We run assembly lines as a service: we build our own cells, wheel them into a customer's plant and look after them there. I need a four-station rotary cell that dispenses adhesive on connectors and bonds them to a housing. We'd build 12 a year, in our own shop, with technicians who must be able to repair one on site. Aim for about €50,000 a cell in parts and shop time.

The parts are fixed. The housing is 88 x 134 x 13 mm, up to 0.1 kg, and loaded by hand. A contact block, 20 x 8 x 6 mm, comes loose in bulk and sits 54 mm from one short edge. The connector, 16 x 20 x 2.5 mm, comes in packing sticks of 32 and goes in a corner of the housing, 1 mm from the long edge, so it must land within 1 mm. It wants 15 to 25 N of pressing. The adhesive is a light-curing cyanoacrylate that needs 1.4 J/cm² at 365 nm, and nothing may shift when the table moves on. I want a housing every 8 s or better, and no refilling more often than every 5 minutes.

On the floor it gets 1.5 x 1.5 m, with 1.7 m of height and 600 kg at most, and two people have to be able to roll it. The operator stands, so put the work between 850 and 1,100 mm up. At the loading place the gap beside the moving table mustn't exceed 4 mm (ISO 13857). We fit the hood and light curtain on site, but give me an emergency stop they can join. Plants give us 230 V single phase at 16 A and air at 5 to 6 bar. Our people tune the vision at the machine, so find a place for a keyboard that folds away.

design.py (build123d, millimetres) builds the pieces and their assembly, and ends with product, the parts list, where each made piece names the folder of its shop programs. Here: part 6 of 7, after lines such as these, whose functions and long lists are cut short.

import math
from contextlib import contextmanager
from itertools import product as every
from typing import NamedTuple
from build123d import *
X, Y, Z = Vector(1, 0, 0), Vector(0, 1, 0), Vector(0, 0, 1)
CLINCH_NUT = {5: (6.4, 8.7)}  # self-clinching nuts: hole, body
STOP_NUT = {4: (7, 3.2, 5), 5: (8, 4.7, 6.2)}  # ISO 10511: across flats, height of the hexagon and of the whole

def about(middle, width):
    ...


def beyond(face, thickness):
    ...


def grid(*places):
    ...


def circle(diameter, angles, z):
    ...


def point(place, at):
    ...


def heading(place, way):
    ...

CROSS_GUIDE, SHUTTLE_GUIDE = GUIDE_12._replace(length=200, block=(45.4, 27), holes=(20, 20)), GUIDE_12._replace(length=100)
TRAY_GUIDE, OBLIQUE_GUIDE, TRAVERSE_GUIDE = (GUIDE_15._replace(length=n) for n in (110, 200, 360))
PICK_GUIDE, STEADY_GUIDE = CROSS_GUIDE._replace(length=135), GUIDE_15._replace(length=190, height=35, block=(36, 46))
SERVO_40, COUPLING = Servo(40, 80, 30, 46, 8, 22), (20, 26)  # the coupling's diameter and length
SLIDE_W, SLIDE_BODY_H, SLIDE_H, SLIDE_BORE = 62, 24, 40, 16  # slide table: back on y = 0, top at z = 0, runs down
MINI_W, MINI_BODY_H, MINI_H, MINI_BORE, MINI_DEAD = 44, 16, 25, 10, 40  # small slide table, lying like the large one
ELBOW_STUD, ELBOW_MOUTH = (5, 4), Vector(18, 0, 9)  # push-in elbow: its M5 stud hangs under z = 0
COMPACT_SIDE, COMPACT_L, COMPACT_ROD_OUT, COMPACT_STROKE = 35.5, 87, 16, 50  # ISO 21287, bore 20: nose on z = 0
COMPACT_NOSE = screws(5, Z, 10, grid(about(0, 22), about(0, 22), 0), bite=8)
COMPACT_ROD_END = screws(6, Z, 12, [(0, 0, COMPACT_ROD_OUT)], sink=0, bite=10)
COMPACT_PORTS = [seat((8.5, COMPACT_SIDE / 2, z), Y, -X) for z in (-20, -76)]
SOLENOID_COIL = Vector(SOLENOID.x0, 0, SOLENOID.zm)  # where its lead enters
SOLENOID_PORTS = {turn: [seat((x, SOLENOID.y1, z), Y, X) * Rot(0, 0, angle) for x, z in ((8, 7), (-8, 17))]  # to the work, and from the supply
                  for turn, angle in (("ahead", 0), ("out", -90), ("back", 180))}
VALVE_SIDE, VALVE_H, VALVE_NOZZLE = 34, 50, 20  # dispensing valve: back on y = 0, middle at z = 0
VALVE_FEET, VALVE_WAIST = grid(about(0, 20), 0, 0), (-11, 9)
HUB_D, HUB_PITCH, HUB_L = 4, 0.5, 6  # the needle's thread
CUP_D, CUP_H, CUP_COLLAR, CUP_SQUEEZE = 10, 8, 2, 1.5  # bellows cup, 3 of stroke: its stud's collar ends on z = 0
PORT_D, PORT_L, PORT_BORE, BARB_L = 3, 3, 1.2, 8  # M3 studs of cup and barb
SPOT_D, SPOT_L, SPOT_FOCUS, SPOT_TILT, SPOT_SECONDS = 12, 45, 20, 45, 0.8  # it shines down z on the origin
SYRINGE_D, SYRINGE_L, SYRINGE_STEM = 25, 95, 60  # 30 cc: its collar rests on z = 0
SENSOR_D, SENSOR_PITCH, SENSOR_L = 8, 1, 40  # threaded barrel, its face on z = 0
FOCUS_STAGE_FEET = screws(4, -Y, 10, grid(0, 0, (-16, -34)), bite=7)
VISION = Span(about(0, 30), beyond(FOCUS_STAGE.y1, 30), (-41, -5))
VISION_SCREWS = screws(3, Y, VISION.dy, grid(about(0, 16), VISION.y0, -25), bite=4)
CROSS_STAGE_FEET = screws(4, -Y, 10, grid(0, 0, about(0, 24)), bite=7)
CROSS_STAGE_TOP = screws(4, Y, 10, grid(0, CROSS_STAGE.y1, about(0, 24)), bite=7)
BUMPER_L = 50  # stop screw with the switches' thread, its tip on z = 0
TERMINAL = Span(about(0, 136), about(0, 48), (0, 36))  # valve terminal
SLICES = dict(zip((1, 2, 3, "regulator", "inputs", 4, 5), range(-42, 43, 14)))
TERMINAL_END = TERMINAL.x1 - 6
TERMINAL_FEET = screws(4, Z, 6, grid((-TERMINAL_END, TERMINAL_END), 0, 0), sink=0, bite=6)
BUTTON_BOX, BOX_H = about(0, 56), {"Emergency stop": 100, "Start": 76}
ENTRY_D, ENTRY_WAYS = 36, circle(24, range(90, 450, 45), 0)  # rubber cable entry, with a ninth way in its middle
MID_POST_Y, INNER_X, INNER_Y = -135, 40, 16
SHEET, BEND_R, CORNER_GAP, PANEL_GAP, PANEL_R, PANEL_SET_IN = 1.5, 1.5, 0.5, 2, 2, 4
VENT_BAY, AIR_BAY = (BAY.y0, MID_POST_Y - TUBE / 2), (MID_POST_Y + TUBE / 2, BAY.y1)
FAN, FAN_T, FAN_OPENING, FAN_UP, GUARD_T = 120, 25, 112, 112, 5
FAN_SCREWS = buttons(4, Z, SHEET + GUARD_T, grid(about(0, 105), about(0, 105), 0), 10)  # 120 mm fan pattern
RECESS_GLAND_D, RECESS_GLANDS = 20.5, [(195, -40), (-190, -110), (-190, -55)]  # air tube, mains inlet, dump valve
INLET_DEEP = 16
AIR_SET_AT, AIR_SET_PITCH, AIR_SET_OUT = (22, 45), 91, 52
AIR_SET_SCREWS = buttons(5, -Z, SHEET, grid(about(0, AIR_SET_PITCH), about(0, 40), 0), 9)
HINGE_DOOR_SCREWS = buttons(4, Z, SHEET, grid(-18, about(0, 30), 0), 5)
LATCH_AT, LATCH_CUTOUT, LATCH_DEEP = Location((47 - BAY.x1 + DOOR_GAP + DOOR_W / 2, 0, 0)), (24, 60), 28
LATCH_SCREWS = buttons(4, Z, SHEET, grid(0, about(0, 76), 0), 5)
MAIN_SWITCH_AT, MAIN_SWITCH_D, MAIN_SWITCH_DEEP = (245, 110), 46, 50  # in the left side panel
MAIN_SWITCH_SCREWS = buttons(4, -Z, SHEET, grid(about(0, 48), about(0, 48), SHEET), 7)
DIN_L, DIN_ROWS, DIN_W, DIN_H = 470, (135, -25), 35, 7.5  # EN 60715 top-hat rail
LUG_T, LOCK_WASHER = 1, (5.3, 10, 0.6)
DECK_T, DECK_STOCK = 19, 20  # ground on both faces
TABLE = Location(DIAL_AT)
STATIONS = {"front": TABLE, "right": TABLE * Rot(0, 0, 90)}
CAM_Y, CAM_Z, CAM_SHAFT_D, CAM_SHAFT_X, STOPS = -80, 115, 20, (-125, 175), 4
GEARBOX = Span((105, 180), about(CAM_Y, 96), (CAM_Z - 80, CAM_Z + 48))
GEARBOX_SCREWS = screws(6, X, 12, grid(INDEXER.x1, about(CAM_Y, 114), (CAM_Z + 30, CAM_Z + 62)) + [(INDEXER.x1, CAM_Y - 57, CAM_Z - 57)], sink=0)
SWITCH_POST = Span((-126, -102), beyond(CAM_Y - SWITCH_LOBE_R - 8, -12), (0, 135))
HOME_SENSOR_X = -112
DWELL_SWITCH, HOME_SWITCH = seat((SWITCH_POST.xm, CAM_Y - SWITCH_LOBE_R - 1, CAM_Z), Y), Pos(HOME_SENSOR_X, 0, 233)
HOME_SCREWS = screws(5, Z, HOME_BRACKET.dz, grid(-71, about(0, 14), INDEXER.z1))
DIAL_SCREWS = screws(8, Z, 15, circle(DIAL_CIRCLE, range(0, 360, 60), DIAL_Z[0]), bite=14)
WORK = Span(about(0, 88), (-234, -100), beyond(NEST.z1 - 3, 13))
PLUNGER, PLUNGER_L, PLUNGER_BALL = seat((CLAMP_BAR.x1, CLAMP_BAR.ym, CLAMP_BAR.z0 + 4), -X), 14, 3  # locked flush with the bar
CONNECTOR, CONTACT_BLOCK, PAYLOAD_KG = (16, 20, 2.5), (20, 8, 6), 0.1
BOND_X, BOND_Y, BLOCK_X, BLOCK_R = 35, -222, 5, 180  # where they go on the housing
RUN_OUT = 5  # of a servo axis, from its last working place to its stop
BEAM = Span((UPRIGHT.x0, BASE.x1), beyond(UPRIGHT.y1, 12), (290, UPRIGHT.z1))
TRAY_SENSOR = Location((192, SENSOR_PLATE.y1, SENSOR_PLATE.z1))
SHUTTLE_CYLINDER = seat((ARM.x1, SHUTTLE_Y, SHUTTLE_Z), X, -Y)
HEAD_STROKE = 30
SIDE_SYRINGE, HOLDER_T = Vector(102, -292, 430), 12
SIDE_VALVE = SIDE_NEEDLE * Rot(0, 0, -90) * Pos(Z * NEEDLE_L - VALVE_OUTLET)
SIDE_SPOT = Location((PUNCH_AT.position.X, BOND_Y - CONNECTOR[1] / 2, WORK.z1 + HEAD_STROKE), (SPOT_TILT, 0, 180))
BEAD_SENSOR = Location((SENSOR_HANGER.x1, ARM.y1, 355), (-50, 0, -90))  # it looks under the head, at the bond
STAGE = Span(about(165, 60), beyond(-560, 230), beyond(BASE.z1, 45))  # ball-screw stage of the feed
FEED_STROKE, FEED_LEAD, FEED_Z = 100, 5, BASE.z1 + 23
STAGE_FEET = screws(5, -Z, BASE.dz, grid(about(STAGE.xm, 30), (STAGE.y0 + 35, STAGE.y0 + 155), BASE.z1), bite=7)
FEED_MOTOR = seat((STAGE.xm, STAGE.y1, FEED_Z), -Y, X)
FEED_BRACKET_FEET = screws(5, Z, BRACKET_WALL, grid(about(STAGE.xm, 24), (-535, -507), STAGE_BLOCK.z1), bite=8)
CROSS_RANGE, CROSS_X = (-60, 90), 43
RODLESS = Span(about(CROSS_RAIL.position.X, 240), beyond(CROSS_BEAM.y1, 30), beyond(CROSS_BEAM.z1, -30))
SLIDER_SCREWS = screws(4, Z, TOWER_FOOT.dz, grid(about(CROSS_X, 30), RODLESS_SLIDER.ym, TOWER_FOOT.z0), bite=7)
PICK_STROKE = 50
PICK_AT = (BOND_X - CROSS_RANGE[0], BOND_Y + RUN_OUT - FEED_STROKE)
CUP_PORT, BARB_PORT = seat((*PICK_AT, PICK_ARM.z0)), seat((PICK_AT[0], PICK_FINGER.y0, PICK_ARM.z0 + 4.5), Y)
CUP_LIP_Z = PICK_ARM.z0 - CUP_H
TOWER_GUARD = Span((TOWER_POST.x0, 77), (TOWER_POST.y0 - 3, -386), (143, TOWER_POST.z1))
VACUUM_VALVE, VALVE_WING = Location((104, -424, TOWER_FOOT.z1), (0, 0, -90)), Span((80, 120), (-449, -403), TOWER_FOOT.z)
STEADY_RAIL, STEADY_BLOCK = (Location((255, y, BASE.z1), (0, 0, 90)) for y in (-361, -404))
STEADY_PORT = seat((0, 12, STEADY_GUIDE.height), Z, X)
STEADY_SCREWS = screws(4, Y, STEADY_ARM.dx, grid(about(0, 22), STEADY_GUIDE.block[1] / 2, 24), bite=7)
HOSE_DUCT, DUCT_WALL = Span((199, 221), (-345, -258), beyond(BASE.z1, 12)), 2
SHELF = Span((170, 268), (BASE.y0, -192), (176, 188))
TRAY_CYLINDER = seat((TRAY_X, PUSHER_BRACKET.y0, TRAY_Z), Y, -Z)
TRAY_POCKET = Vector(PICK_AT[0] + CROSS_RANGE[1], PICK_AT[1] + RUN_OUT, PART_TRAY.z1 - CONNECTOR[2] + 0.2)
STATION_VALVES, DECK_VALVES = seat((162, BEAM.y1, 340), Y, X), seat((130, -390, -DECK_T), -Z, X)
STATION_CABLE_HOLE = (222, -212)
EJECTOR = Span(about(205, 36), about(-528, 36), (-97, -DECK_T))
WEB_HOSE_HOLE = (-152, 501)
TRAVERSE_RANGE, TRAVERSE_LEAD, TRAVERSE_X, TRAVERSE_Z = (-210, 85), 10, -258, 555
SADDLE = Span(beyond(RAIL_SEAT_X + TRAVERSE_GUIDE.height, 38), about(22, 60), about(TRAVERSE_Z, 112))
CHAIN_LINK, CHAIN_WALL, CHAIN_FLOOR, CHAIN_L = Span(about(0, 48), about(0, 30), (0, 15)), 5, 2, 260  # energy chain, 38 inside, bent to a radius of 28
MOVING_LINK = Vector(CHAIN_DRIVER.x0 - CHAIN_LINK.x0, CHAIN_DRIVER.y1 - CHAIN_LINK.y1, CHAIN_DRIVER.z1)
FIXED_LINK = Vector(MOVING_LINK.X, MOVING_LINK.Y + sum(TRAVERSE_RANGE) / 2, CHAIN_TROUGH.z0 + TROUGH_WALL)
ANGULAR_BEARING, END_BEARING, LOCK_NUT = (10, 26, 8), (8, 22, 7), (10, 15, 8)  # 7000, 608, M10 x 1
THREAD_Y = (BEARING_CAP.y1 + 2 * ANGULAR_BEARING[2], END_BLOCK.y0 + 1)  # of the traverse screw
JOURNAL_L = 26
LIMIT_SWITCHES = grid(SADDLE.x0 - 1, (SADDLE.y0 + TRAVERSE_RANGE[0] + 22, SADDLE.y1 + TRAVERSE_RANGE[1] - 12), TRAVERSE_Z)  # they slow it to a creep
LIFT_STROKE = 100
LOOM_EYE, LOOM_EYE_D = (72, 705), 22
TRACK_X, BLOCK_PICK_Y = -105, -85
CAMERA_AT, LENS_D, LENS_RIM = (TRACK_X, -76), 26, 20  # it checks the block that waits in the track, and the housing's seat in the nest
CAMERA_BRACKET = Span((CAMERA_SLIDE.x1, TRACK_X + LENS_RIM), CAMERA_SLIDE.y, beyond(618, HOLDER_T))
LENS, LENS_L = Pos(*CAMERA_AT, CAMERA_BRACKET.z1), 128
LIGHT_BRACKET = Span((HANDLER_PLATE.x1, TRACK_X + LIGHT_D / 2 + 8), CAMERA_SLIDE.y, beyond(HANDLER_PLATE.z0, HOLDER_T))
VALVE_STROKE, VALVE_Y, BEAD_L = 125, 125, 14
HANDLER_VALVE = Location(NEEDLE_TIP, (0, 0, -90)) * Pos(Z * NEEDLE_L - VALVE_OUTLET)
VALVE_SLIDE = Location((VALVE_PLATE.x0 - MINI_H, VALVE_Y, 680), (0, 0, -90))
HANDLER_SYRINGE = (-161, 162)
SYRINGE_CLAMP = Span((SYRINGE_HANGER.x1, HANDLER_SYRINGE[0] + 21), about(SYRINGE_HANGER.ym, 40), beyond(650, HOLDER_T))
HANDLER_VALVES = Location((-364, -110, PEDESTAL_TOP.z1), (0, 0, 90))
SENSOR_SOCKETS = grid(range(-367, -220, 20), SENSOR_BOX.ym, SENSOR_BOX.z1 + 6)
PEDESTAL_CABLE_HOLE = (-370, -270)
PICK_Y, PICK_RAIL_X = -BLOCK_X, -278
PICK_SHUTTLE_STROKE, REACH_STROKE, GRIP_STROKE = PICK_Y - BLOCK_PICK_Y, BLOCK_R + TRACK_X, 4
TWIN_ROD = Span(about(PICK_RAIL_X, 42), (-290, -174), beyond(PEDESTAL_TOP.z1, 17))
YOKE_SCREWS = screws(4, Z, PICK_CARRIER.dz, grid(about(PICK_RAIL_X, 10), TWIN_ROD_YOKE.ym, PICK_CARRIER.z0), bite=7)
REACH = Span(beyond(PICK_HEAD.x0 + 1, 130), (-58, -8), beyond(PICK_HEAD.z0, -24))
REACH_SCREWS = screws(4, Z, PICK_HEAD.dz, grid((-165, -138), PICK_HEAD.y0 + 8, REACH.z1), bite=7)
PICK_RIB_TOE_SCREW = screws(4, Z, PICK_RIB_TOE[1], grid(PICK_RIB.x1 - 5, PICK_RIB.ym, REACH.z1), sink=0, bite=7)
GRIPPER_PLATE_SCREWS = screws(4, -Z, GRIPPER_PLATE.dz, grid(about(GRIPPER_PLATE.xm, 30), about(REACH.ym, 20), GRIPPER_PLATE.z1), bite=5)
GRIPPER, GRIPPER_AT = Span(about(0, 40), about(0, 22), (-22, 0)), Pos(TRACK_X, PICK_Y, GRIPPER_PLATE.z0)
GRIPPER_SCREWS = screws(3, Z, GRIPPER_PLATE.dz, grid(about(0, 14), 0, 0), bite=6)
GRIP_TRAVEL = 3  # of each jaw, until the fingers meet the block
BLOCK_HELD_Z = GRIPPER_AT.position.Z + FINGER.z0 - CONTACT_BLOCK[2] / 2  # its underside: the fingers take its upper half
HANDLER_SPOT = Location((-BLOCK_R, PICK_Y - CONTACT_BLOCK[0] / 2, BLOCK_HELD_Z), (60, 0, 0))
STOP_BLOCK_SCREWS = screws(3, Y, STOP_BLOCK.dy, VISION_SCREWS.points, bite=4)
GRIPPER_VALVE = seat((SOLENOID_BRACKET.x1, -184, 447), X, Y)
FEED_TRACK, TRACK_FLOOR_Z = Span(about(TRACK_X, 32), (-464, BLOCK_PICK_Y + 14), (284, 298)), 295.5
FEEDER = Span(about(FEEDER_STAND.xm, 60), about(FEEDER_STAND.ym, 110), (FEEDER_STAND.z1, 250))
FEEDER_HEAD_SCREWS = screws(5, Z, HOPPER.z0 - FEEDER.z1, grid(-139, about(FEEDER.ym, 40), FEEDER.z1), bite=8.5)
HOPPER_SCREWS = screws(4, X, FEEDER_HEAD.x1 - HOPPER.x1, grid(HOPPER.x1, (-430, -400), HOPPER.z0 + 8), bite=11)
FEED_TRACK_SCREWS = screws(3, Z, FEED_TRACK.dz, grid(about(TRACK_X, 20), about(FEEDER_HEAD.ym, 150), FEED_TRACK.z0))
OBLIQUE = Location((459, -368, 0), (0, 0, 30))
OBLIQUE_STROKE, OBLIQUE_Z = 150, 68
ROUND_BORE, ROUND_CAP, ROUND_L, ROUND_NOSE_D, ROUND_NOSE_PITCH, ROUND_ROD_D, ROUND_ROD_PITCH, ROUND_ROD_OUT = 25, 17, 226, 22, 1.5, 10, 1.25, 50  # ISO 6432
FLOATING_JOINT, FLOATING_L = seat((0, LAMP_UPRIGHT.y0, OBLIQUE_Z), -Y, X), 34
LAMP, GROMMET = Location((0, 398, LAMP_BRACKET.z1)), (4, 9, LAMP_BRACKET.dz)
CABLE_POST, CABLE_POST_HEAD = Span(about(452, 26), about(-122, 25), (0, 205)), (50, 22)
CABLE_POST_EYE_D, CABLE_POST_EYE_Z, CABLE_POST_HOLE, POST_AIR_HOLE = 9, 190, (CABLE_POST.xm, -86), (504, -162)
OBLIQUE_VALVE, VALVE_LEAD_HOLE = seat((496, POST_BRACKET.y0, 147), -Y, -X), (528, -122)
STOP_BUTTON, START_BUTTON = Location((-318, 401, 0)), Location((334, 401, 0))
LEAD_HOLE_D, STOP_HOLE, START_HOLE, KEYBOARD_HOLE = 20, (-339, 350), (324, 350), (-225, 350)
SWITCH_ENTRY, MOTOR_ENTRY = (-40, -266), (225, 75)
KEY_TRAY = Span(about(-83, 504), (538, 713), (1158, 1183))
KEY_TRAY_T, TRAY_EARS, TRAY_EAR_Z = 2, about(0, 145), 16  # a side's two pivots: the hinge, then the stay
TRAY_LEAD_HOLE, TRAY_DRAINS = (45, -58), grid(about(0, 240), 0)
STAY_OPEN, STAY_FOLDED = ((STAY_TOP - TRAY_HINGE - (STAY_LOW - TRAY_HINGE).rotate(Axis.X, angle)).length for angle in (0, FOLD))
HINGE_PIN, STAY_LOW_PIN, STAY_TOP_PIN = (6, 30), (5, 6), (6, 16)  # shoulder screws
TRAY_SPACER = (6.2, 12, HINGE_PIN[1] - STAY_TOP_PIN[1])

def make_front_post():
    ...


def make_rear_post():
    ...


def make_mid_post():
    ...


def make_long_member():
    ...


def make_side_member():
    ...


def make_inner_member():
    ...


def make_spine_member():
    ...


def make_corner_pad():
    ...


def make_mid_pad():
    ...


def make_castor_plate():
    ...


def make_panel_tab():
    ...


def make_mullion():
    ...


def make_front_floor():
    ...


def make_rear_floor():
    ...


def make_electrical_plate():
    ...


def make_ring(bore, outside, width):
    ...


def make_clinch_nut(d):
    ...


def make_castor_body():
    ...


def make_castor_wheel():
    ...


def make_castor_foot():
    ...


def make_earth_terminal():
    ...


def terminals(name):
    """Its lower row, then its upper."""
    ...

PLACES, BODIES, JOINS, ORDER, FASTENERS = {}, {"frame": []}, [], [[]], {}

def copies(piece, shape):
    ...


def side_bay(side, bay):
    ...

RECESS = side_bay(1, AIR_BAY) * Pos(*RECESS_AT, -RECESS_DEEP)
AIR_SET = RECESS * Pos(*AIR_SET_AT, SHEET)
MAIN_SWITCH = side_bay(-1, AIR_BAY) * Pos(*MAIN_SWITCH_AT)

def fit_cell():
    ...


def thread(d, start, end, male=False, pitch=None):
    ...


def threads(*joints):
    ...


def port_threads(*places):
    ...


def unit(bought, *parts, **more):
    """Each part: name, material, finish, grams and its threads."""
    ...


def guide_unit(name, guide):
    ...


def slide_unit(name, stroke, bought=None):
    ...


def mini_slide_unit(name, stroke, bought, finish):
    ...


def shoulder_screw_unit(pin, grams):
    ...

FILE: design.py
def bought_pieces():
    steel, light, dark = ("steel", "ground steel"), ("aluminium", "aluminium"), ("PC-ABS", "#2a2a2a plastic")
    brown, seal, journal = ("stainless steel", "#b8875c paint"), ("rubber NBR", "black rubber"), Vector(TRAVERSE_X, THREAD_Y[0], TRAVERSE_Z)
    barrel = thread(SENSOR_D, (0, 0, 0), (0, 0, -SENSOR_L), True, SENSOR_PITCH)
    valve_ports, stay_top = port_threads(*SOLENOID_PORTS["ahead"]), thread(5, (STAY_OPEN, 0, TRAY_SPACER[2]), (STAY_OPEN, 0, STAY_LOW_PIN[1]))
    hub, port = thread(HUB_D, (0, 0, 0), (0, 0, HUB_L), True, HUB_PITCH), thread(PORT_D, (0, 0, 0), (0, 0, PORT_L), True)
    modules = {
        "Main breaker": ("two-pole isolating circuit breaker 230 V 16 A", 250), "Contactor": ("contactor 230 V 18 A with mirror contact, coil 24 V", 380),
        "Safety relay": ("two-channel safety relay 24 V with feedback loop", 200), "Power supply": ("rail power supply 230 V to 24 V 20 A, fused", 850),
        "Controller": ("programmable controller 24 V, 48 inputs, 32 outputs, six bus axes", 700), "Terminal row": ("rail terminal blocks 32 A with earth terminals", 300),
        "Inverter": ("frequency inverter 230 V 0.4 kW with brake output", 1000), "Servo drive": ("servo drive 230 V 200 W, 6 A peak", 800),
        "Stepper drive": ("closed-loop stepper drive 24 V, three axes 2 A", 200), "Lamp driver": ("LED driver 24 V, five channels 1 A", 200), "Vision computer": ("fanless rail computer 24 V 30 W", 1100),
    }
    units = [
        {name: {"bought": f"{standard} M{d}x{length}", "finish": "blackened steel"} for name, (standard, d, length) in FASTENERS.items()},
        {"Dowel 8x20": {"bought": "ISO2338 8x20"}, "Dowel 6x16": {"bought": "ISO2338 6x16"}},
        {"Switch nut": {"bought": "ISO4035 M8x1"}, "Bumper nut": {"bought": "ISO4035 M8x1"}, **{f"Clinch nut M{d}": {"bought": f"CLINCH M{d}"} for d in CLINCH_NUT}},
        {"Rod nut": {"bought": "ISO4035 M10x1.25"}},
        {f"Stop nut M{d}": {"bought": f"ISO10511 M{d}"} for d in STOP_NUT},
        *[shoulder_screw_unit(*pin) for pin in ((HINGE_PIN, 10.4), (STAY_TOP_PIN, 7.3), (STAY_LOW_PIN, 3.4))],
        unit(f"stop screw M8 x 1 x {BUMPER_L} with a polyurethane tip", ("Bumper screw", "steel", "nickel", 18, thread(SENSOR_D, (0, 0, -5), (0, 0, -BUMPER_L), True, SENSOR_PITCH))),
        {"End bearing outer ring": {"bought": "BEARING 608"}, "End bearing inner ring": {"bought": "BEARING 608"}},
        *[unit(bought, (name, "PC-ABS V0", "#c8ccc8 plastic", grams)) for name, (bought, grams) in modules.items()],
        unit(f"top-hat rail EN 60715 35 x 7.5, {DIN_L} long", ("Top-hat rail", "steel", "zinc steel", 160)),
        unit("crimped earth lug for M5 and 2.5 mm2", ("Earth terminal", "copper", "tin", 2)),
        unit("levelling castor 100 mm, 500 kg", ("Castor body", "aluminium", "#c4c8dc paint", 1700), ("Castor wheel", "PA6", "#6c6c6c plastic", 330), ("Castor foot", "steel", "black paint", 350)),
        unit("butt hinge 60 x 52, die-cast, 180 degrees", ("Hinge post leaf", "zinc", "black paint", 65), ("Hinge door leaf", "zinc", "black paint", 55, *threads(HINGE_DOOR_SCREWS))),
        unit("flush quarter-turn latch 34 x 92 with detent", ("Latch housing", "zinc", "chrome", 150, *threads(LATCH_SCREWS)),
             ("Latch spindle", "zinc", "#b02020 paint", 35, thread(4, (0, 0, LATCH_DEEP + 2.5), (0, 0, LATCH_DEEP - 9)))),
        unit("latch tongue 40 mm with ramps, 8 mm square", ("Latch tongue", "steel", "zinc steel", 19)),
        unit("axial fan 120 x 120 x 25, 24 V 4 W, 135 m3/h, with M4 inserts", ("Fan", "PBT-GF30", "black plastic", 170, *threads(FAN_SCREWS))),
        unit("finger guard for a 120 mm fan", ("Fan guard", "ABS", "#8c8c9c plastic", 35)),
        unit("air set G1/4: filter, regulator, mist separator, pressure switch and 24 V dump valve", ("Air set", "aluminium", "#8a8690 paint", 1900, *threads(AIR_SET_SCREWS))),
        unit("nylon cable gland M20 x 1.5 for 6 to 10 mm, with strain relief", ("Cable gland", "PA6", "grey plastic", 9, thread(20, (0, 0, 0), (0, 0, -9), True, 1.5))),
        unit("mains inlet connector 230 V 16 A, three pins, M20", ("Mains inlet", "PA6", "black plastic", 14, thread(20, (0, 0, 0), (0, 0, -9), True, 1.5))),
        unit("toothed lock washer DIN 6798 A 5.3", ("Toothed washer", "spring steel", "zinc steel", 0.25)),
        unit("rubber cable bush 9 x 4", ("Lamp grommet", *seal, 0.5)),
        *[unit(f"wide washer ISO 7093 M{d}", (f"Wide washer M{d}", "steel", "blackened steel", grams)) for d, grams in ((4, 0.8), (6, 2.8))],
        unit("self-adhesive EPDM foam strip 20 x 3, 400 long", ("Door seal", "foam", "black rubber", 4)),
        unit("rubber cable entry grommet 36, nine ways with membranes", ("Cable entry", *seal, 19)),
        unit("rubber cable grommet 20 x 5", ("Lead grommet", *seal, 8)),
        unit("lockable main switch, two poles 230 V 25 A, insulated, for panel mounting",
             ("Main switch", "PA6 V0", "#f0d000 plastic", 140, *threads(MAIN_SWITCH_SCREWS)), ("Main switch handle", "PA6 V0", "#d01010 plastic", 25)),
        unit(f"end link of an energy chain 38 x 11 inside, radius 28, {CHAIN_L} long", ("Chain end link", "PA6-GF30", "black plastic", 10)),
        unit("gland lock nut M20 x 1.5, nylon", ("Gland nut", "PA6", "grey plastic", 2, thread(20, (0, 0, 0), (0, 0, 5), pitch=1.5))),
        unit("emergency stop station, two break contacts 24 V 3 A", ("Emergency stop box", *dark, 120), ("Emergency stop button", "PA6", "#f01010 plastic", 20)),
        unit("push button station, one make contact 24 V 3 A", ("Start box", "PC-ABS", "#909090 plastic", 120), ("Start button", "PA6", "#10e010 plastic", 10)),
        unit("USB keyboard 5 V", ("Keyboard", *dark, 550)),
        unit("wireless mouse", ("Mouse", "ABS", "#8c8c8c plastic", 90)),
        unit("round spacer M6 x 14, bore 6.2, outside 12, nylon", ("Tray spacer", "PA6", "black plastic", 1.3)),
        unit(f"sliding friction stay, {STAY_FOLDED:.0f} to {STAY_OPEN:.0f} between centres, 20 N of friction",
             ("Stay rail", "steel", "black paint", 27), ("Stay arm", "steel", "black paint", 43, stay_top)),
        unit("roller-gear cam indexer gearbox, 80 centres, 4 stops, 270 degree period, 30 arcseconds, ratio 4",
             ("Indexer housing", "cast iron", "#909090 paint", 21000, *threads(GEARBOX_SCREWS, HOME_SCREWS)), ("Indexer access cover", "steel", "#303030 paint", 720),
             ("Indexer turret", *steel, 5200, *threads(DIAL_SCREWS)), ("Cam follower", *steel, 35), ("Globoidal cam", *steel, 2400), ("Cam shaft", *steel, 1170), ("Cam lock nut", *steel, 55),
             ("Output bearing cup", *steel, 150), ("Output bearing cone", *steel, 220), ("Cam bearing cup", *steel, 60), ("Cam bearing cone", *steel, 95),
             ("Cam bearing cover", "cast iron", "black paint", 190), ("Output seal", *seal, 35), ("Cam shaft seal", *seal, 12)),
        unit("worm gear motor 0.25 kW 230 V 1400 rpm, 15:1, hollow shaft 20, brake 4 N m", ("Gear motor case", "aluminium", "#1c1c1c paint", 8200), ("Gear motor output", *steel, 800)),
        *[unit(f"diamond locating pin {d} x {1.25 * d:g}, shank {d} x {1.25 * d:g}, hardened", (f"Diamond pin {d}", *steel, grams)) for d, grams in ((6, 2.5), (8, 6))],
        unit("flanged plain bush 10 x 12 x 15, flange 18, plastic", ("Punch bush", "filled pa6 with solid lubricant", "dark grey plastic", 0.96)),
        unit("parallel key DIN6885 A 6 x 6 x 50, steel C45", ("Parallel key", *steel, 14)),
        unit("inductive proximity switch M8 x 1, 24 V, 2 mm on all metals", ("Proximity switch", "brass", "nickel", 15, barrel)),
        unit("vision sensor 24 V 3 W with lens and light", ("Vision sensor", "aluminium", "#77707c paint", 60)),
        unit("vision sensor 24 V 3 W with lens and light, for 100 mm of distance", ("Bead sensor", "aluminium", "#f4f4f4 paint", 60)),
        unit("dovetail cross stage 40 x 40, self-locking", ("Cross stage", "brass", "brass", 400, *threads(CROSS_STAGE_FEET, CROSS_STAGE_TOP))),
        unit("dovetail focus stage 25 x 45, self-locking", ("Focus stage", "brass", "brass", 130, *threads(FOCUS_STAGE_FEET, VISION_SCREWS))),
        unit("aluminium dovetail stage 25 x 45, self-locking", ("Stop stage", "aluminium", "#58565a anodised aluminium", 50, *threads(FOCUS_STAGE_FEET, STOP_BLOCK_SCREWS))),
        unit("spring-loaded thrust screw M5 x 14 with ball, 6 to 12 N", ("Ball plunger", "steel", "blackened steel", 1.5, thread(5, (0, 0, 0), (0, 0, PLUNGER_L), True)),
             ("Plunger ball", *steel, 0.1)),
        *[guide_unit(*g) for g in (("Cross", CROSS_GUIDE), ("Shuttle", SHUTTLE_GUIDE), ("Tray", TRAY_GUIDE), ("Oblique", OBLIQUE_GUIDE), ("Traverse", TRAVERSE_GUIDE), ("Pick", PICK_GUIDE))],
        unit(f"profile rail and carriage miniature 15, {STEADY_GUIDE.length} long, with an air clamp of 280 N", ("Steady rail", "bearing steel", "blackened steel", 200),
             ("Steady carriage", "aluminium", "#eeeeee anodised aluminium", 150, *threads(STEADY_SCREWS), *port_threads(STEADY_PORT))),
        slide_unit("Head slide", HEAD_STROKE),
        slide_unit("Lift slide", LIFT_STROKE),
        slide_unit("Pick slide", PICK_STROKE, f"electric slide table actuator, stroke {PICK_STROKE}, lead 5, stepper 24 V 0.1 N m with encoder and brake"),
        mini_slide_unit("Valve slide", VALVE_STROKE, f"air cylinder slide table, twin bore 10 x {VALVE_STROKE}, 94 N at 6 bar, with shock absorbers, pilot check valve and two reed switches",
                        "#5e5c60 anodised aluminium"),
        mini_slide_unit("Gripper slide", PICK_STROKE, f"electric slide table actuator, stroke {PICK_STROKE}, lead 5, stepper 24 V 0.07 N m with encoder and brake", "#c8c8c8 anodised aluminium"),
        unit(f"twin-rod air cylinder 10 x {PICK_SHUTTLE_STROKE}, 60 N pulling at 6 bar, two reed switches", ("Twin-rod cylinder body", "aluminium", "#f4f4f4 anodised aluminium", 170),
             ("Twin-rod cylinder rods", *steel, 90, *threads(YOKE_SCREWS))),
        unit(f"guided rodless air cylinder 12 x {REACH_STROKE}, 68 N at 6 bar, cushioned, two reed switches",
             ("Reach cylinder body", "aluminium", "#787878 anodised aluminium", 340, *threads(REACH_SCREWS, PICK_RIB_TOE_SCREW)), ("Reach cylinder slider", *light, 65, *threads(GRIPPER_PLATE_SCREWS))),
        unit("parallel gripper, air cylinder 8 with spring return, rack and pinion, stroke 2 x 4, 12 N a jaw",
             ("Gripper body", "aluminium", "#383838 anodised aluminium", 42, *threads(GRIPPER_SCREWS)), ("Gripper jaw", *steel, 17), ("Gripper pinion", *steel, 1.4)),
        unit("ball screw stage 60 wide, screw 12 x 5, stroke 100", ("Feed stage rail", "steel", "blackened steel", 1300, *threads(STAGE_FEET, SERVO_40.screws().at(FEED_MOTOR))),
             ("Feed stage screw", *steel, 160), ("Feed stage block", "steel", "blackened steel", 420, *threads(FEED_BRACKET_FEET))),
        unit("AC servo motor 40 flange, 100 W 230 V, 0.32 N m, 3000 rpm, absolute encoder", ("Servo case", "aluminium", "#e4e4e4 paint", 400), ("Servo rotor", *steel, 100)),
        unit("clamp coupling 20 x 26, bores 8 and 8", ("Servo coupling", *light, 18)),
        unit("ball screw and nut 12 x 10, thread 374 long, 3.9 kN", ("Traverse ball screw", *steel, 355, thread(10, journal - Y * JOURNAL_L, journal - Y * 15, True, 1)), ("Traverse ball nut", *steel, 137)),
        unit("angular contact ball bearing 7000, 10 x 26 x 8, sealed", ("Angular bearing outer ring", *steel, 13), ("Angular bearing inner ring", *steel, 6)),
        unit("bearing lock nut M10 x 1", ("Bearing lock nut", "steel", "blackened steel", 9, thread(10, (0, 0, 0), (0, 0, LOCK_NUT[2]), pitch=1))),
        unit("compact air cylinder 20 x 50, inside thread M6, long rod, two reed switches", ("Compact cylinder body", "aluminium", "#eeeeee anodised aluminium", 192, *threads(COMPACT_NOSE), *port_threads(*COMPACT_PORTS)),
             ("Compact cylinder rod", *steel, 55, *threads(COMPACT_ROD_END))),
        unit("rodless air cylinder 16 x 150, cushioned, two stroke adjusters, two reed switches", ("Rodless cylinder body", "aluminium", "#303030 anodised aluminium", 380), ("Rodless cylinder slider", *light, 60, *threads(SLIDER_SCREWS))),
        unit("round air cylinder 25 x 150, 295 N at 6 bar, two reed switches", ("Round cylinder body", *light, 250, thread(ROUND_NOSE_D, (0, 0, 0), (0, 0, 22), True, ROUND_NOSE_PITCH)),
             ("Round cylinder rod", "stainless steel", "chrome", 168, thread(ROUND_ROD_D, (0, 0, ROUND_ROD_OUT - 22), (0, 0, ROUND_ROD_OUT), True, ROUND_ROD_PITCH))),
        unit("floating joint M10 x 1.25", ("Floating joint", "steel", "blackened steel", 85, thread(ROUND_ROD_D, (0, 0, 0), (0, 0, -11), True, ROUND_ROD_PITCH),
                                           thread(ROUND_ROD_D, (0, 0, FLOATING_L), (0, 0, 18), pitch=ROUND_ROD_PITCH))),
        unit("push-in elbow M5 for a 4 mm tube, with a throttle", ("Air elbow", "brass", "#f0f0f0 plastic", 7, thread(ELBOW_STUD[0], (0, 0, 0), (0, 0, -ELBOW_STUD[1]), True))),
        unit("3/2 solenoid valve 24 V 1 W, M5, for air and vacuum", ("Solenoid valve", "aluminium", "#f4f4f4 paint", 55, *valve_ports)),
        unit("5/2 solenoid valve 24 V 1 W, M5", ("Oblique valve", "aluminium", "#484848 paint", 55, *valve_ports)),
        unit("bellows suction cup 10 mm, stroke 3, M3 male, 2.6 N", ("Suction cup", *seal, 0.2), ("Cup stud", "brass", "nickel", 0.8, port)),
        unit("hose barb M3 for a 3 x 2 tube", ("Hose barb", "brass", "nickel", 0.7, port)),
        unit("air-operated adhesive dispensing valve", ("Dispensing valve body", "aluminium", "#6cc06c anodised aluminium", 150, *[thread(4, p, Vector(p) + Y * 10) for p in VALVE_FEET]),
             ("Dispensing valve adjuster", *brown, 40), ("Dispensing valve nozzle", *brown, 45, thread(HUB_D, (0, 0, 0), (0, 0, HUB_L + 1), pitch=HUB_PITCH))),
        unit("straight dispensing needle 16 gauge x 30, hub M4 x 0.5", ("Needle", "stainless steel", "stainless steel", 3, hub)),
        unit("adhesive syringe 30 cc with air adapter", ("Syringe", "PP", "#d8a070 plastic", 55)),
        unit("inspection camera 24 V 3 W with macro lens", ("Camera", "aluminium", "#707070 paint", 80), ("Lens", "aluminium", "#383838 paint", 150)),
        unit("LED ring light 62 mm, red, 24 V 4 W", ("Ring light", *light, 85), ("Light diffuser", "acrylic", "#d02020 plastic", 6)),
        unit("valve terminal, five 5/2 solenoid valves 24 V 1 W, a regulator slice with its own vent valve, and an input slice", ("Valve terminal", "aluminium", "#303034 paint", 540)),
        unit("vacuum ejector with supply valve, filter, silencer and vacuum switch 24 V", ("Vacuum ejector", *light, 160)),
        unit("sensor junction box 24 V, eight M8 sockets", ("Sensor box", "PBT-GF30", "#1c1c20 plastic", 130)),
        unit("wiring duct 22 x 12, 87 long", ("Hose duct", "PVC", "black plastic", 10)),
        unit("two-way linear vibratory feeder 24 V 10 W with a 0.3 l hopper, tooled for the contact block", ("Linear feeder", "steel", "#9898a8 paint", 1500, *threads(FEEDER_HEAD_SCREWS)),
             ("Feeder head", "aluminium", "#c8a0c8 anodised aluminium", 700, *threads(FEED_TRACK_SCREWS)), ("Feeder hopper", "aluminium", "#b8b8ec anodised aluminium", 650, *threads(HOPPER_SCREWS))),
        unit("UV LED curing head 365 nm, 24 V 5 W, with a bent light guide, 1 W/cm2 on a 12 mm spot",
             ("Curing lamp", "aluminium", "#e01010 anodised aluminium", 70), ("Light guide", "stainless steel", "blackened steel", 8)),
        unit("UV LED spot head 12 x 45, 365 nm, 24 V 3 W, 2 W/cm2 on an 8 mm spot", ("Spot head", "aluminium", "#303030 anodised aluminium", 14)),
        unit("moulded housing, the workpiece", ("Housing", "PBT-GF30", "#7878e0 plastic", 70), prop=True),
        unit("contact block, the workpiece's first part", ("Contact block", "PBT-GF30", "#3c3c78 plastic", 1.4), prop=True),
        unit("connector, the workpiece's second part", ("Connector", "PBT-GF30", "#c8b060 plastic", 1.2), prop=True),
        unit("packing stick of 32 connectors, the workpiece's supply", ("Connector stick", "PVC", "black plastic", 10), ("Stacked connector", "PBT-GF30", "#c8b060 plastic", 1.2), prop=True),
    ]
    return {name: entry for parts in units for name, entry in parts.items()}


# ---- Cables and hoses
POWER, SIGNAL, HOSE, GRIPPER_HOSE, ADHESIVE = "dark grey plastic", "light grey plastic", "black plastic", "#c01010 plastic", "#d8a070 plastic"
EARTH, CLEAR_HOSE = "#70b030 plastic", "#f0f0f0 plastic"
CABLES, LANE_Y, LANE_Z, GATE_X = [], -175, 608, INNER_X + 50


def lay(d, finish, *legs):
    """Each leg: a body and the corners of the cable on it. From one leg to the next it hangs in a free loop."""
    through = []
    for body, corners in legs:
        ways = [(b - a).normalized() for a, b in zip(corners, corners[1:])]
        through.append([body, corners[0], ways[0]])
        for corner, before, after in zip(corners[1:], ways, ways[1:]):
            bend = max(3.3 * d * math.tan(math.radians(before.get_angle(after)) / 2), d)
            through += [[body, corner - before * bend, before], [body, corner + after * bend, after]]
        through.append([body, corners[-1], ways[-1]])
    CABLES.append({"d": d, "finish": finish, "through": through})


def via(frame, *corners):
    return [point(frame, corner) for corner in corners]


def terminal(module, way, upper=False, copy=0):
    return point(PLACES[module][copy], terminals(module)[upper][way])


def riser(start, corners):
    """From a terminal along the underside of the deck, round the electrical plate if need be, and up to the first corner."""
    lane, top = len(CABLES) % 5, corners[0]
    y, z, gate = top.Y if top.Y < LANE_Y + 30 else LANE_Y - 7 * lane, LANE_Z - 7 * lane, GATE_X + 5 * lane
    behind = [] if y == top.Y else [(gate, y, z), (gate, top.Y, z)]
    return "frame", [start, *map(Vector, [(start.X, y, start.Z), (start.X, y, z), *behind, (top.X, top.Y, z)]), *corners]


def wire_cabinet():
    def jumper(d, finish, a, b):
        y = min(a.Y, b.Y, -125) - 26 - 5 * (len(CABLES) % 3)
        lay(d, finish, ("frame", [a, Vector(a.X, y, a.Z), Vector(b.X, y, b.Z), b]))

    drives = [("Inverter", 0), *grid("Servo drive", range(3))]
    jumper(5, POWER, terminal("Main breaker", 0), terminal("Contactor", 0, True))
    jumper(5, POWER, terminal("Main breaker", 3), terminal("Power supply", 0))
    jumper(4, SIGNAL, terminal("Power supply", 4, True), terminal("Terminal row", 0, True))
    jumper(4, SIGNAL, terminal("Terminal row", 5, True), terminal("Contactor", 5, True))
    jumper(5, POWER, terminal("Contactor", 0), terminal("Contactor", 0, True, 1))
    jumper(4, SIGNAL, terminal("Contactor", 5), terminal("Contactor", 5, True, 1))
    jumper(4, SIGNAL, terminal("Safety relay", 0, True), terminal("Contactor", 3, True))  # coil and mirror contact
    jumper(4, SIGNAL, terminal("Safety relay", 1), terminal("Contactor", 3, True, 1))
    jumper(4, SIGNAL, terminal("Safety relay", 1, True), terminal("Controller", 1, True))
    for k, (name, copy) in enumerate(drives):
        jumper(5, POWER, terminal("Contactor", k, copy=1), terminal(name, 0, copy=copy))
    for k, name in enumerate(("Stepper drive", "Lamp driver")):
        jumper(4, SIGNAL, terminal("Contactor", 4 + k, copy=1), terminal(name, 0))
    for k, name in enumerate(("Safety relay", "Controller", "Vision computer")):
        jumper(4, SIGNAL, terminal("Terminal row", k + 1, True), terminal(name, -1, True))
    for k, (name, copy) in enumerate(drives + grid(("Stepper drive", "Lamp driver", "Vision computer"), 0)):
        jumper(4, SIGNAL, terminal("Controller", 2 * k, True), terminal(name, -1, copy=copy))
    lugs = [point(place, (0, 20, 3.2)) for place in PLACES["Earth terminal"]]  # frame, plate, air panel
    for lug, way, y in zip(lugs, (-2, -1), (-72, -62)):
        bar = terminal("Terminal row", way)
        lay(2.5, EARTH, ("frame", [lug, lug + Z * 18, Vector(lug.X, y, lug.Z + 18), Vector(bar.X, y, bar.Z), bar]))
    pin = via(RECESS, *grid(RECESS_GLANDS[1][0] - 6.2, RECESS_GLANDS[1][1], (-26, SHEET - INLET_DEEP)))
    for way, y, (back, end) in ((-3, -100, (lugs[2] + Z * 18, lugs[2])), (-5, -110, pin)):
        bar = terminal("Terminal row", way)
        lay(2.5, EARTH, ("frame", [bar, *map(Vector, [(bar.X, y, bar.Z), (bar.X, y, 490), (150, y, 490), (150, y, back.Z), (back.X, y, back.Z)]), back, end]))
    for side in (-1, 1):
        a, fan = terminal("Terminal row", 8 + side), point(side_bay(side, VENT_BAY), (side * FAN / 2, FAN_UP, -FAN_T / 2))
        lay(4, SIGNAL, ("frame", [a, *map(Vector, [(a.X, -220, a.Z), (a.X, -220, LANE_Z), (fan.X, -220, LANE_Z), (fan.X, -220, fan.Z)]), fan]))
    _, mains, dump = RECESS_GLANDS
    inlet = via(RECESS, (*mains, SHEET - INLET_DEEP))
    valve = via(RECESS, (*dump, AIR_SET_OUT + SHEET)) + via(AIR_SET, (-152, -100, AIR_SET_OUT), (-152, -15, AIR_SET_OUT))
    breaker, relay = terminal("Main breaker", 1, True), terminal("Safety relay", 2)
    line, load = via(MAIN_SWITCH, *grid(0, (-12, 12), -MAIN_SWITCH_DEEP))
    lay(9, POWER, ("frame", [load, *map(Vector, [(-510, load.Y, load.Z), (-510, -200, load.Z), (breaker.X, -200, breaker.Z)]), breaker]))
    for d, finish, start, gland, y, end in ((9, POWER, [line, line + X * 36], mains, -440, inlet), (6, SIGNAL, [relay], dump, -420, valve)):
        a, back = start[-1], point(RECESS, (*gland, -55))
        lay(d, finish, ("frame", [*start, *map(Vector, [(a.X, -240, a.Z), (a.X, -240, back.Z), (a.X, y, back.Z), (back.X, y, back.Z)]), back, *end]))


def in_hole(centre, k):
    return centre[0] + ENTRY_WAYS[k][0], centre[1] + ENTRY_WAYS[k][1]


def mouth(port, ahead=15):
    """The last two corners of a hose that ends in an elbow."""
    return via(port, ELBOW_MOUTH + X * ahead, ELBOW_MOUTH)


def slice_port(valves, of, across, out):
    return via(valves, *grid(SLICES[of], across, beyond(TERMINAL.z1, out)))


def climb(s, hole, lane, x):
    """From a station's entry past the shelf's rear leg, under the shelf and up behind the upright, to the back of the beam."""
    low, run, y, back = 118 - 6 * lane, 232 + 7 * lane, -465 + 7 * lane, BEAM.y1 + 8
    return via(s, (*hole, low), (219, -236, low), (219, -262, low), (run, -295, 169), (run, y, 169), (277, y, 169), (277, y, 268), (x, back, 268))


def wire_deck():
    box = GEARBOX.xm + 32
    for d, way, (x, y) in ((8, 1, MOTOR_ENTRY), (5, 4, in_hole(MOTOR_ENTRY, 0))):  # motor and brake
        lay(d, POWER, riser(terminal("Inverter", way, True), via(TABLE, (x, y, 140), (box, y, 140))))
    dwell, home, feeder = ((*in_hole(SWITCH_ENTRY, k), 16) for k in (0, 2, 4))
    lay(4, SIGNAL, riser(terminal("Controller", 15), via(TABLE, dwell, (SWITCH_POST.xm, -230, 16), (SWITCH_POST.xm, -200, CAM_Z)) + via(TABLE * DWELL_SWITCH, (0, 0, -SENSOR_L))))
    lay(4, SIGNAL, riser(terminal("Controller", 16), via(TABLE, home, (-140, -240, 16), (-140, 0, 16), (-140, 0, 130), (HOME_SENSOR_X, 0, 165)) + via(TABLE * HOME_SWITCH, (0, 0, -SENSOR_L))))
    lay(4, SIGNAL, riser(terminal("Controller", 17), via(TABLE, feeder, (-165, -300, 16), (-165, FEEDER.ym, 16), (-165, FEEDER.ym, 215), (FEEDER.xm - 24, FEEDER.ym, 215))))
    for start, (x, y) in ((terminal("Safety relay", 0), STOP_HOLE), (terminal("Controller", 18), START_HOLE)):
        lay(5, SIGNAL, riser(start, via(TABLE, (x, y, 30), (x, STOP_BUTTON.position.Y + BUTTON_BOX[0], 30))))
    keys = Vector(KEY_TRAY.xm, KEY_TRAY.ym, KEY_TRAY.z0 + KEY_TRAY_T) + TRAY_LEAD_HOLE
    lay(2.5, SIGNAL, riser(terminal("Vision computer", 2, True), via(TABLE, (*KEYBOARD_HOLE, 70)) + [Vector(-202, 545, 986), Vector(-139, 545, 1067)]),
        ("keyboard fold", [keys - Z * 12, keys]))
    oblique = TABLE * OBLIQUE
    post = via(TABLE, (*CABLE_POST_HOLE, CABLE_POST_EYE_Z), (CABLE_POST.xm, -215, CABLE_POST_EYE_Z))
    lay(4, HOSE, riser(terminal("Lamp driver", 0, True), post + via(oblique, (40, 130, 150), (40, 150, 150))),
        ("oblique", via(oblique, (31, 368, 100), (31, 404, 100), (31, 404, 150), (0, LAMP.position.Y, 195), LAMP.position)))
    work = mouth(TABLE * OBLIQUE_VALVE * SOLENOID_PORTS["out"][0])[::-1]
    lay(4, CLEAR_HOSE, ("frame", work + [work[1] - Z * 57] + via(oblique, (90, 148, OBLIQUE_Z), (15, 148, OBLIQUE_Z))))
    coil = point(OBLIQUE_VALVE, SOLENOID_COIL)
    lay(3, SIGNAL, riser(terminal("Controller", 4), via(TABLE, (*VALVE_LEAD_HOLE, coil.Z), coil)))
    lay(5, SIGNAL, riser(terminal("Controller", 14), slice_port(TABLE * DECK_VALVES, "inputs", 0, 20)[:1]))

def wire_station(name, s, copy):
    def port(of, side, out=17):
        return slice_port(s * STATION_VALVES, of, 10 * side, out)

    def rising(of):
        start, out = port(of, -1)
        return [start, out, out + Z * 30]

    def from_deck(of, hole):
        start, out = slice_port(TABLE * DECK_VALVES, of + 3 * copy, 0, 16 + 6 * of)
        foot = point(s, (*hole, 0))
        return [start, out, Vector(foot.X, foot.Y, out.Z)]

    def hanging(*corners):
        """Along the shelf's underside and down, into a loop that has the slack for the feed and the cross slide."""
        return via(s, *[(*at, SHELF.z0 - 7) for at in corners], (*corners[-1], SHELF.z0 - 26))

    lift, encoder, power, clamp, cross, vacuum, _, spot = (in_hole(STATION_CABLE_HOLE, k) for k in range(8))
    back, feed, tower = BEAM.y1 + 8, f"{name} feed", f"{name} cross"
    for d, finish, way, hole, y in ((6, POWER, 1, power, -285), (5, SIGNAL, 4, encoder, -262)):
        lay(d, finish, riser(terminal("Servo drive", way, True, copy), via(s, (*hole, 84), (STAGE.xm, y, 84), (STAGE.xm, y, FEED_Z + SERVO_40.flange / 2))))
    lay(5, HOSE, riser(terminal("Controller", 10 + 2 * copy), climb(s, STATION_CABLE_HOLE, 1, 176) + via(s * STATION_VALVES, (SLICES["inputs"], TERMINAL.y1, 8))))
    pusher = mouth(s * TRAY_CYLINDER * COMPACT_PORTS[0], 30)
    lay(4, HOSE, ("frame", port(4, 1) + via(s, (190, -372, 280), (188, -440, 256)) + pusher))
    shuttle = mouth(s * SHUTTLE_CYLINDER * COMPACT_PORTS[0], 19.5)
    lay(4, HOSE, ("frame", port(1, -1, 23) + via(s, (96, -366, 372), (-88, -366, 372)) + shuttle))
    lamp = riser(terminal("Lamp driver", 3 + copy, True), climb(s, spot, 2, 240) + via(s, (240, back, 372), (106, back, 372), (106, -372, 372), (106, -372, 390)))[1]
    out, end = via(SIDE_SPOT, *grid(0, 0, (SPOT_FOCUS + SPOT_L + 11, SPOT_FOCUS + SPOT_L)))
    ends = [
        (4, rising(2), "shuttle", [(56, -325, 485), (56, -302, 485), (SLIDE_W / 2, -302, 485)]),
        (4, rising(3), "head", [(66, -335, 440), (66, -291, 440), (BOND_X + 2, -291, 440), (BOND_X + 2, -291, 390)]),
        (4, rising("regulator"), "head", [SIDE_SYRINGE + step for step in ((0, -23, 75), Z * 75, Z * SYRINGE_STEM)]),
        (3, lamp, "head", [(76, -335, 446), (76, out.Y, 446), (out.X, out.Y, 446), out, end]),
    ]
    for d, start, axis, corners in ends:
        lay(d, HOSE, ("frame", start), (f"{name} {axis}", via(s, *corners)))
    bead = via(s * BEAD_SENSOR, (VISION.x1 + 16, VISION.ym, -26), (VISION.x1, VISION.ym, -26))
    lay(4, HOSE, ("frame", port("inputs", 1, 27) + via(s, (-62, -362, 330), (-62, -362, 292), (-62, -330, 292), (-62, -240, 335), (-48, -195, 362), (15, -195, 362)) + bead))
    lay(4, HOSE, ("frame", rising("inputs") + via(s, (225, -311, 380), (225, -311, 321)) + via(s * TRAY_SENSOR, (VISION.x1, VISION.ym, -26))))
    lay(4, HOSE, ("frame", from_deck(1, cross) + via(s, *[(*at, RODLESS.zm) for at in (cross, (200, -255), (200, -275))])),
        (feed, via(s, *[(x, y, RODLESS.zm) for x, y in ((200, -440), (200, RODLESS.ym), (RODLESS.x1, RODLESS.ym))])))
    duct = via(s, (*clamp, HOSE_DUCT.zm + 2), (HOSE_DUCT.xm, HOSE_DUCT.y1, HOSE_DUCT.zm + 2), *grid(HOSE_DUCT.xm, -285, (HOSE_DUCT.zm + 2, 56)))
    lay(4, CLEAR_HOSE, ("frame", from_deck(2, clamp) + duct), (feed, mouth(s * STEADY_BLOCK * STEADY_PORT, 20)))
    lay(4, HOSE, riser(terminal("Stepper drive", 2 + copy, True), hanging(lift, (145, -218))),
        (tower, via(s, (90, -356, 135), (90, -356, 165), (33, -356, 182), (33, -375, 182))))
    (x, y, outlet), inlet = SIDE_SYRINGE - Z * (SYRINGE_L + 14), point(SIDE_VALVE, (0, VALVE_SIDE, -16))
    lay(3, ADHESIVE, (f"{name} head", via(s, (x, y, outlet), (x, y, outlet - 12), (72, inlet.Y, outlet - 12), (72, inlet.Y, inlet.Z), inlet)))
    barb, (work, supply) = point(BARB_PORT, (0, 0, -BARB_L)), (s * VACUUM_VALVE * elbow for elbow in SOLENOID_PORTS["back"])
    suction = via(s, (EJECTOR.xm - 8, EJECTOR.y1, -50), (EJECTOR.xm - 8, -480, -50), (215, -440, -50), (*vacuum, -50), (*vacuum, 92), (212, -240, 92), (197, -225, 92))
    lay(3, HOSE, ("frame", suction + hanging((197, -225), (172, -225))), (tower, [mouth(supply)[0] + heading(s, Vector(12, 0, -20)), *mouth(supply)]))
    down = via(s * STATION_VALVES, (SLICES[4], TERMINAL.y1, 8)) + climb(s, vacuum, 3, 190)[:2:-1] + hanging((222, -268), (162, -268), (162, -225))
    lay(3, HOSE, ("frame", down), (tower, via(s * VACUUM_VALVE, SOLENOID_COIL - X * 14 - Z * 20, SOLENOID_COIL - X * 14, SOLENOID_COIL)))
    lay(3, HOSE, (tower, mouth(work, 50)[::-1] + via(s, (TOWER_GUARD.x1, -364, 150), (TOWER_GUARD.x1, -364, 165))),
        (f"{name} pick lift", via(s, (TOWER_GUARD.x1, -364, 250), (TOWER_GUARD.x1, -364, barb.Z), barb - Y * 12, barb)))
    lay(4, SIGNAL, riser(terminal("Controller", 11 + 2 * copy), via(s, (EJECTOR.xm + 2, -470, -40), (EJECTOR.xm + 2, EJECTOR.y1, -40))))


def wire_handler():
    def in_link(link, x):
        return via(TABLE, *grid(x, about(link.Y, CHAIN_LINK.dy), link.Z + CHAIN_LINK.zm))

    def chain_bend(x):
        radius = (high - low) / 2
        y = (CHAIN_L - math.pi * radius + FIXED_LINK.Y + MOVING_LINK.Y + CHAIN_LINK.dy) / 2
        corners = circle(2 * radius / math.cos(math.pi / 8), (-67.5, -22.5, 22.5, 67.5), 0)
        return via(TABLE, (x, y, low), *[(x, y + u, low + radius + v) for u, v, _ in corners])

    holes, side = [in_hole(PEDESTAL_CABLE_HOLE, k) for k in range(8)], TRAVERSE_X - SERVO_40.flange / 2
    for d, finish, way, hole, y in ((6, POWER, 1, holes[4], -330), (5, SIGNAL, 4, holes[2], -356)):
        lay(d, finish, riser(terminal("Servo drive", way, True, 2), via(TABLE, (*hole, 490), (-325, y, 490), (-325, y, TRAVERSE_Z), (side, y, TRAVERSE_Z))))
    lay(5, HOSE, riser(terminal("Controller", 2), via(TABLE, (*holes[7], 545), (-364, -200, 545)) + slice_port(TABLE * HANDLER_VALVES, "inputs", 10, 30)[::-1]))
    trunk, *sockets = map(Vector, SENSOR_SOCKETS)
    lay(4, HOSE, riser(terminal("Controller", 3), via(TABLE, (*holes[3], trunk.Z + 14), trunk + Z * 14, trunk)))
    for (x, y, z), lane, end in zip(LIMIT_SWITCHES, (-394, -399), sockets):
        lay(3, HOSE, ("frame", via(TABLE, (x - SENSOR_L, y, z), (-360, y, z), (lane, y, 462), (lane, -290, 462), (lane, end.Y, end.Z + 12), end + Z * 12, end)))
    (cx, cy), valve_top, syringe_top = CAMERA_AT, point(HANDLER_VALVE, (0, VALVE_SIDE / 2, VALVE_H / 2 + 20)), Vector(*HANDLER_SYRINGE, SYRINGE_CLAMP.z1 + SYRINGE_STEM)
    camera, light = CAMERA_BRACKET.z1 + LENS_L + 12, LIGHT_BRACKET.z1 + 4

    def through_eye(across, up, x):
        return grid((-205, x), LOOM_EYE[0] + across, LOOM_EYE[1] + up)

    def arch(top, up):
        """The hose comes down from a bow that has the slack for the valve's stroke."""
        return [*grid((top.X + 18, top.X), top.Y, LOOM_EYE[1] + up + VALVE_STROKE / 2), top]

    leads = [  # lift slide, camera, ring light, dispensing valve, syringe, valve slide: its source, then its way on the lift and on the valve's slide
        (3, None, [], []),
        (terminal("Vision computer", 4, True), holes[1], [*through_eye(-4, 4, -160), (-160, 68, 745), (cx, -40, camera), (cx, cy + 14.5, camera)], []),
        (terminal("Lamp driver", 1, True), holes[6], [*through_eye(-4, -4, -160), (-160, 68, light + 14), (cx, cy + 45, light + 14), (cx, cy + 18, light + 14), (cx, cy + 18, light)], []),
        (4, None, through_eye(4, -4, -162), arch(valve_top, -4)),
        ("regulator", None, through_eye(4, 4, -152), arch(syringe_top, 4)),
        (5, None, [(-222, 112, LOOM_EYE[1]), (-222, 112, VALVE_SLIDE.position.Z)], []),
    ]
    low, high = (link.Z + CHAIN_LINK.zm for link in (FIXED_LINK, MOVING_LINK))
    for lane, (source, hole, on_lift, on_valve) in enumerate(leads):
        x, y = MOVING_LINK.X + 5 * (lane - 3), 67 + 5 * lane
        if hole:
            fixed = riser(source, via(TABLE, (*hole, 560), (x, -228, low + 4), (x, -195, low)))[1]
        else:
            fixed = slice_port(TABLE * HANDLER_VALVES, source, -10, 20) + via(TABLE, (x, -202, 506), (x, -202, low))
        over = chain_bend(x) + in_link(MOVING_LINK, x)[::-1] + via(TABLE, (x, y, high), (-268, y, high))
        legs = [("traverse", over + via(TABLE, (-268, y, 748), (-214, y, 748), (-214, SADDLE.ym + SLIDE_W / 2, 748)))]
        if on_lift:
            legs = [("traverse", over + via(TABLE, (-268, y, 675))), ("lift", via(TABLE, (-232, y, 725), (-232, y, on_lift[0][2]), *on_lift))]
        if on_valve:
            legs.append(("valve lift", via(TABLE, *on_valve)))
        lay(4, HOSE, ("frame", fixed + in_link(FIXED_LINK, x)), *legs)
    for x in about(MOVING_LINK.X, CHAIN_LINK.dx - CHAIN_WALL):
        lower, upper = (in_link(link, x)[1] for link in (FIXED_LINK, MOVING_LINK))
        lay(CHAIN_WALL, HOSE, ("frame", [lower, lower + Y * 5]), ("traverse", [*chain_bend(x), upper]))
    outlet, inlet = Vector(*HANDLER_SYRINGE, SYRINGE_CLAMP.z1 - SYRINGE_L - 14), point(HANDLER_VALVE, (-VALVE_SIDE / 2, VALVE_SIDE / 2, -16))
    turn = inlet + Y * 28
    lay(3, ADHESIVE, ("valve lift", via(TABLE, outlet, outlet - Z * 16, (turn.X, turn.Y, outlet.Z - 16), turn, inlet)))


def wire_pick_unit():
    """Its leads come up inside the pedestal, and hang in loops under the top; those to the lift leave the shuttle at half its stroke."""
    valves, (y, z), run = TABLE * HANDLER_VALVES, WEB_HOSE_HOLE, TWIN_ROD.x0 + 4
    reach, spot = (in_hole(PEDESTAL_CABLE_HOLE, k) for k in (0, 5))
    lay(4, HOSE, ("frame", slice_port(valves, 1, 0, 15) + via(TABLE, (run, y, z), (run, TWIN_ROD.y1 - 8, z - 8), (run, TWIN_ROD.y1 - 8, TWIN_ROD.z1))))
    lay(4, HOSE, ("frame", slice_port(valves, 2, 10, 40) + via(TABLE, (*reach, 526), (*reach, 400), (-320, -110, 400), (-320, -90, 400))),
        ("pick shuttle", via(TABLE, *grid((-290, -275), 30, REACH.zm - 3 - PICK_STROKE / 2))),
        ("pick lift", via(TABLE, *[(x, y, REACH.zm - 3) for x, y in ((-230, 30), (-205, 30), (-205, REACH.y1))])))
    lay(4, HOSE, riser(terminal("Stepper drive", 1, True), via(TABLE, (*PEDESTAL_CABLE_HOLE, 422), (-320, -180, 422), (-320, -160, 422))),
        ("pick shuttle", via(TABLE, (-285, -42, 422), (-245, -42, 422), (-245, PICK_Y - MINI_W / 2, 422))))
    end = point(HANDLER_SPOT, (0, 0, SPOT_FOCUS + SPOT_L))
    lay(3, HOSE, riser(terminal("Lamp driver", 2, True), via(TABLE, (*spot, 350), (-330, -220, 350), (-330, -200, 350))),
        ("pick shuttle", via(TABLE, *grid((-300, -285), -83, 360 - PICK_STROKE / 2))), ("pick lift", via(TABLE, (-238, -83, 360), (end.X, -83, 360), end)))
    plug, coil = Vector(SENSOR_SOCKETS[-1]), point(GRIPPER_VALVE, SOLENOID_COIL)
    lay(3, HOSE, ("frame", via(TABLE, plug, plug + Z * 12, (coil.X, -290, plug.Z + 12), coil - Y * 50, coil)))
    port = point(GRIPPER_AT, (0, GRIPPER.y1, -6))
    lay(4, GRIPPER_HOSE, ("frame", mouth(TABLE * GRIPPER_VALVE * SOLENOID_PORTS["ahead"][0], 14)[::-1] + via(TABLE, (-192, -140, 478), (-200, -138, 478))),
        ("pick shuttle", via(TABLE, (-236, -45, 478), (-252, 5, 478), (-244, 38, 478), (-244, 38, port.Z))),
        ("pick reach", via(TABLE, port + (-16, 22, 0), port + Y * 22, port)))


def pipe_air():
    """From the air set along the deck's underside, with a tee for each valve terminal, single valve and ejector."""
    gland, depth, hole, pedestal = RECESS_GLANDS[0], -150, in_hole(STATION_CABLE_HOLE, 6), in_hole(PEDESTAL_CABLE_HOLE, 0)
    outlet = via(AIR_SET, (150, 0, AIR_SET_OUT)) + via(RECESS, (gland[0], AIR_SET_AT[1], AIR_SET_OUT + SHEET), (*gland, AIR_SET_OUT + SHEET), (*gland, -200))
    front, right = (point(s, (*hole, depth)) for s in STATIONS.values())
    deck = via(TABLE * DECK_VALVES, (-TERMINAL_END, -14, -DECK_T - depth), (-TERMINAL_END, -14, TERMINAL_FEET.thick))
    main = [right + Y * 40, right - Y * 40, *via(TABLE, (150, 100, depth), (150, -150, depth)), front + Y * 25, front - Y * 60, deck[0] + X * 40, deck[0] - X * 40]
    inside = via(TABLE, (*pedestal, depth), (*pedestal, 300), (*PEDESTAL_CABLE_HOLE, 430), (*PEDESTAL_CABLE_HOLE, 535))
    lay(6, HOSE, ("frame", outlet + main + inside + via(TABLE * HANDLER_VALVES, (-TERMINAL_END, 14, 85), (-TERMINAL_END, 14, TERMINAL_FEET.thick))))
    lay(6, HOSE, ("frame", deck))
    for s, tee in zip(STATIONS.values(), (front, right)):
        lay(6, HOSE, ("frame", [tee] + climb(s, hole, 0, 204) + via(s * STATION_VALVES, (SLICES[5], TERMINAL.y1, 8))))
        lay(4, HOSE, ("frame", via(s, (*hole, -70), (hole[0], -440, -70), (EJECTOR.xm, -480, -70), (EJECTOR.xm, EJECTOR.y1, -70))))
    oblique, gripper = mouth(TABLE * OBLIQUE_VALVE * SOLENOID_PORTS["out"][1], 17.5), mouth(TABLE * GRIPPER_VALVE * SOLENOID_PORTS["ahead"][1], 16)
    lay(4, CLEAR_HOSE, ("frame", [front] + via(TABLE, (*POST_AIR_HOLE, depth)) + oblique))
    lay(4, HOSE, ("frame", via(TABLE, (*pedestal, 280), (-210, -240, 280), (-210, -240, 425), (-210, -158, 425)) + [gripper[0] - Z * 44] + gripper))


def cables():
    wire_cabinet()
    wire_deck()
    for copy, (name, place) in enumerate(STATIONS.items()):
        wire_station(name, place, copy)
    wire_handler()
    wire_pick_unit()
    pipe_air()
    return CABLES


# ---- One cycle: dispense, pick, place, press, cure, index. The side stations work at every second step, each on every second housing
def both(**axes):
    return {f"{name} {axis.replace('_', ' ')}": value for name in STATIONS for axis, value in axes.items()}


# The pick lifts stop at taught heights, where only the cup's bellows press, with about 2 N
PICK_LIFT, PLACE_LIFT = (round(CUP_LIP_Z - floor - CONNECTOR[2] + CUP_SQUEEZE, 1) for floor in (TRAY_POCKET.Z, WORK.z1))
BEAD = about(PICK_Y - VALVE_Y, BEAD_L)
TAKE_LIFT, SET_LIFT = (BLOCK_HELD_Z - floor for floor in (TRACK_FLOOR_Z, WORK.z1))
# The valve goes down only while the pick unit stands at the track, and the pick unit comes back only when the valve is up
CYCLE = [
    (0.8, {"oblique": -OBLIQUE_STROKE, "traverse": BEAD[0], "pick shuttle": -PICK_SHUTTLE_STROKE, **both(cross=CROSS_RANGE[1], feed=RUN_OUT)}),
    (0.4, {"lift": LIFT_STROKE, "valve lift": VALVE_STROKE, "pick lift": TAKE_LIFT, **both(head=HEAD_STROKE, pick_lift=PICK_LIFT)}),
    (0.3, {"traverse": BEAD[1], "grip": GRIP_TRAVEL}),
    (0.4, {"lift": 0, "valve lift": 0, "pick lift": 0, **both(head=0, pick_lift=0)}),
    (0.8, {"traverse": BLOCK_PICK_Y - CAMERA_AT[1], "pick shuttle": 0, **both(cross=CROSS_RANGE[0], tray=COMPACT_STROKE)}),
    (0.4, {"pick reach": REACH_STROKE, **both(feed=BOND_Y - PICK_AT[1])}),
    (0.4, {"lift": LIFT_STROKE, **both(pick_lift=PLACE_LIFT)}),  # the camera looks at the next block
    (0.6, {"lift": 0, **both(pick_lift=0, tray=0)}),
    (0.4, {"pick lift": SET_LIFT, **both(feed=0, shuttle=COMPACT_STROKE)}),
    (0.2, both(head=HEAD_STROKE)),
    (SPOT_SECONDS, {"oblique": 0}),  # the spot heads shine while the gripper and the punches hold the parts
    (0.4, {"grip": 0, **both(head=0)}),
    (0.3, {"pick lift": 0, **both(cross=0)}),
    (0.5, {"dial": 360 / STOPS, "traverse": 0, "pick reach": 0, **both(shuttle=0)}),
]
SHOW = [{"move": move, "seconds": seconds} for seconds, move in CYCLE]

if __name__ == "__main__":
    fit_cell()
    assembly = Compound(children=[
        *copies("Long member", make_long_member()),  # Long member
        *copies("Side member", make_side_member()),  # Side member
        *copies("Front post", make_front_post()),  # Front post
        *copies("Rear post", make_rear_post()),  # Rear post
        *copies("Mid post", make_mid_post()),  # Mid post
        *copies("Front floor", make_front_floor()),  # Front floor
        *copies("Rear floor", make_rear_floor()),  # Rear floor
        *copies("Panel tab", make_panel_tab()),  # Panel tab
        *copies("Mullion", make_mullion()),  # Mullion
        *copies("Inner member", make_inner_member()),  # Inner member
        *copies("Spine member", make_spine_member()),  # Spine member
        *copies("Mid pad", make_mid_pad()),  # Mid pad
        *copies("Corner pad", make_corner_pad()),  # Corner pad
        *copies("Castor plate", make_castor_plate()),  # Castor plate
        *copies("Castor body", make_castor_body()),  # Castor body
        *copies("Castor wheel", make_castor_wheel()),  # Castor wheel
        *copies("Castor foot", make_castor_foot()),  # Castor foot
        *copies("Toothed washer", make_ring(*LOCK_WASHER)),  # Toothed washer
        *copies("Earth terminal", make_earth_terminal()),  # Earth terminal
        *copies("Electrical plate", make_electrical_plate()),  # Electrical plate
        *copies("Clinch nut M5", make_clinch_nut(5)),  # Clinch nut M5
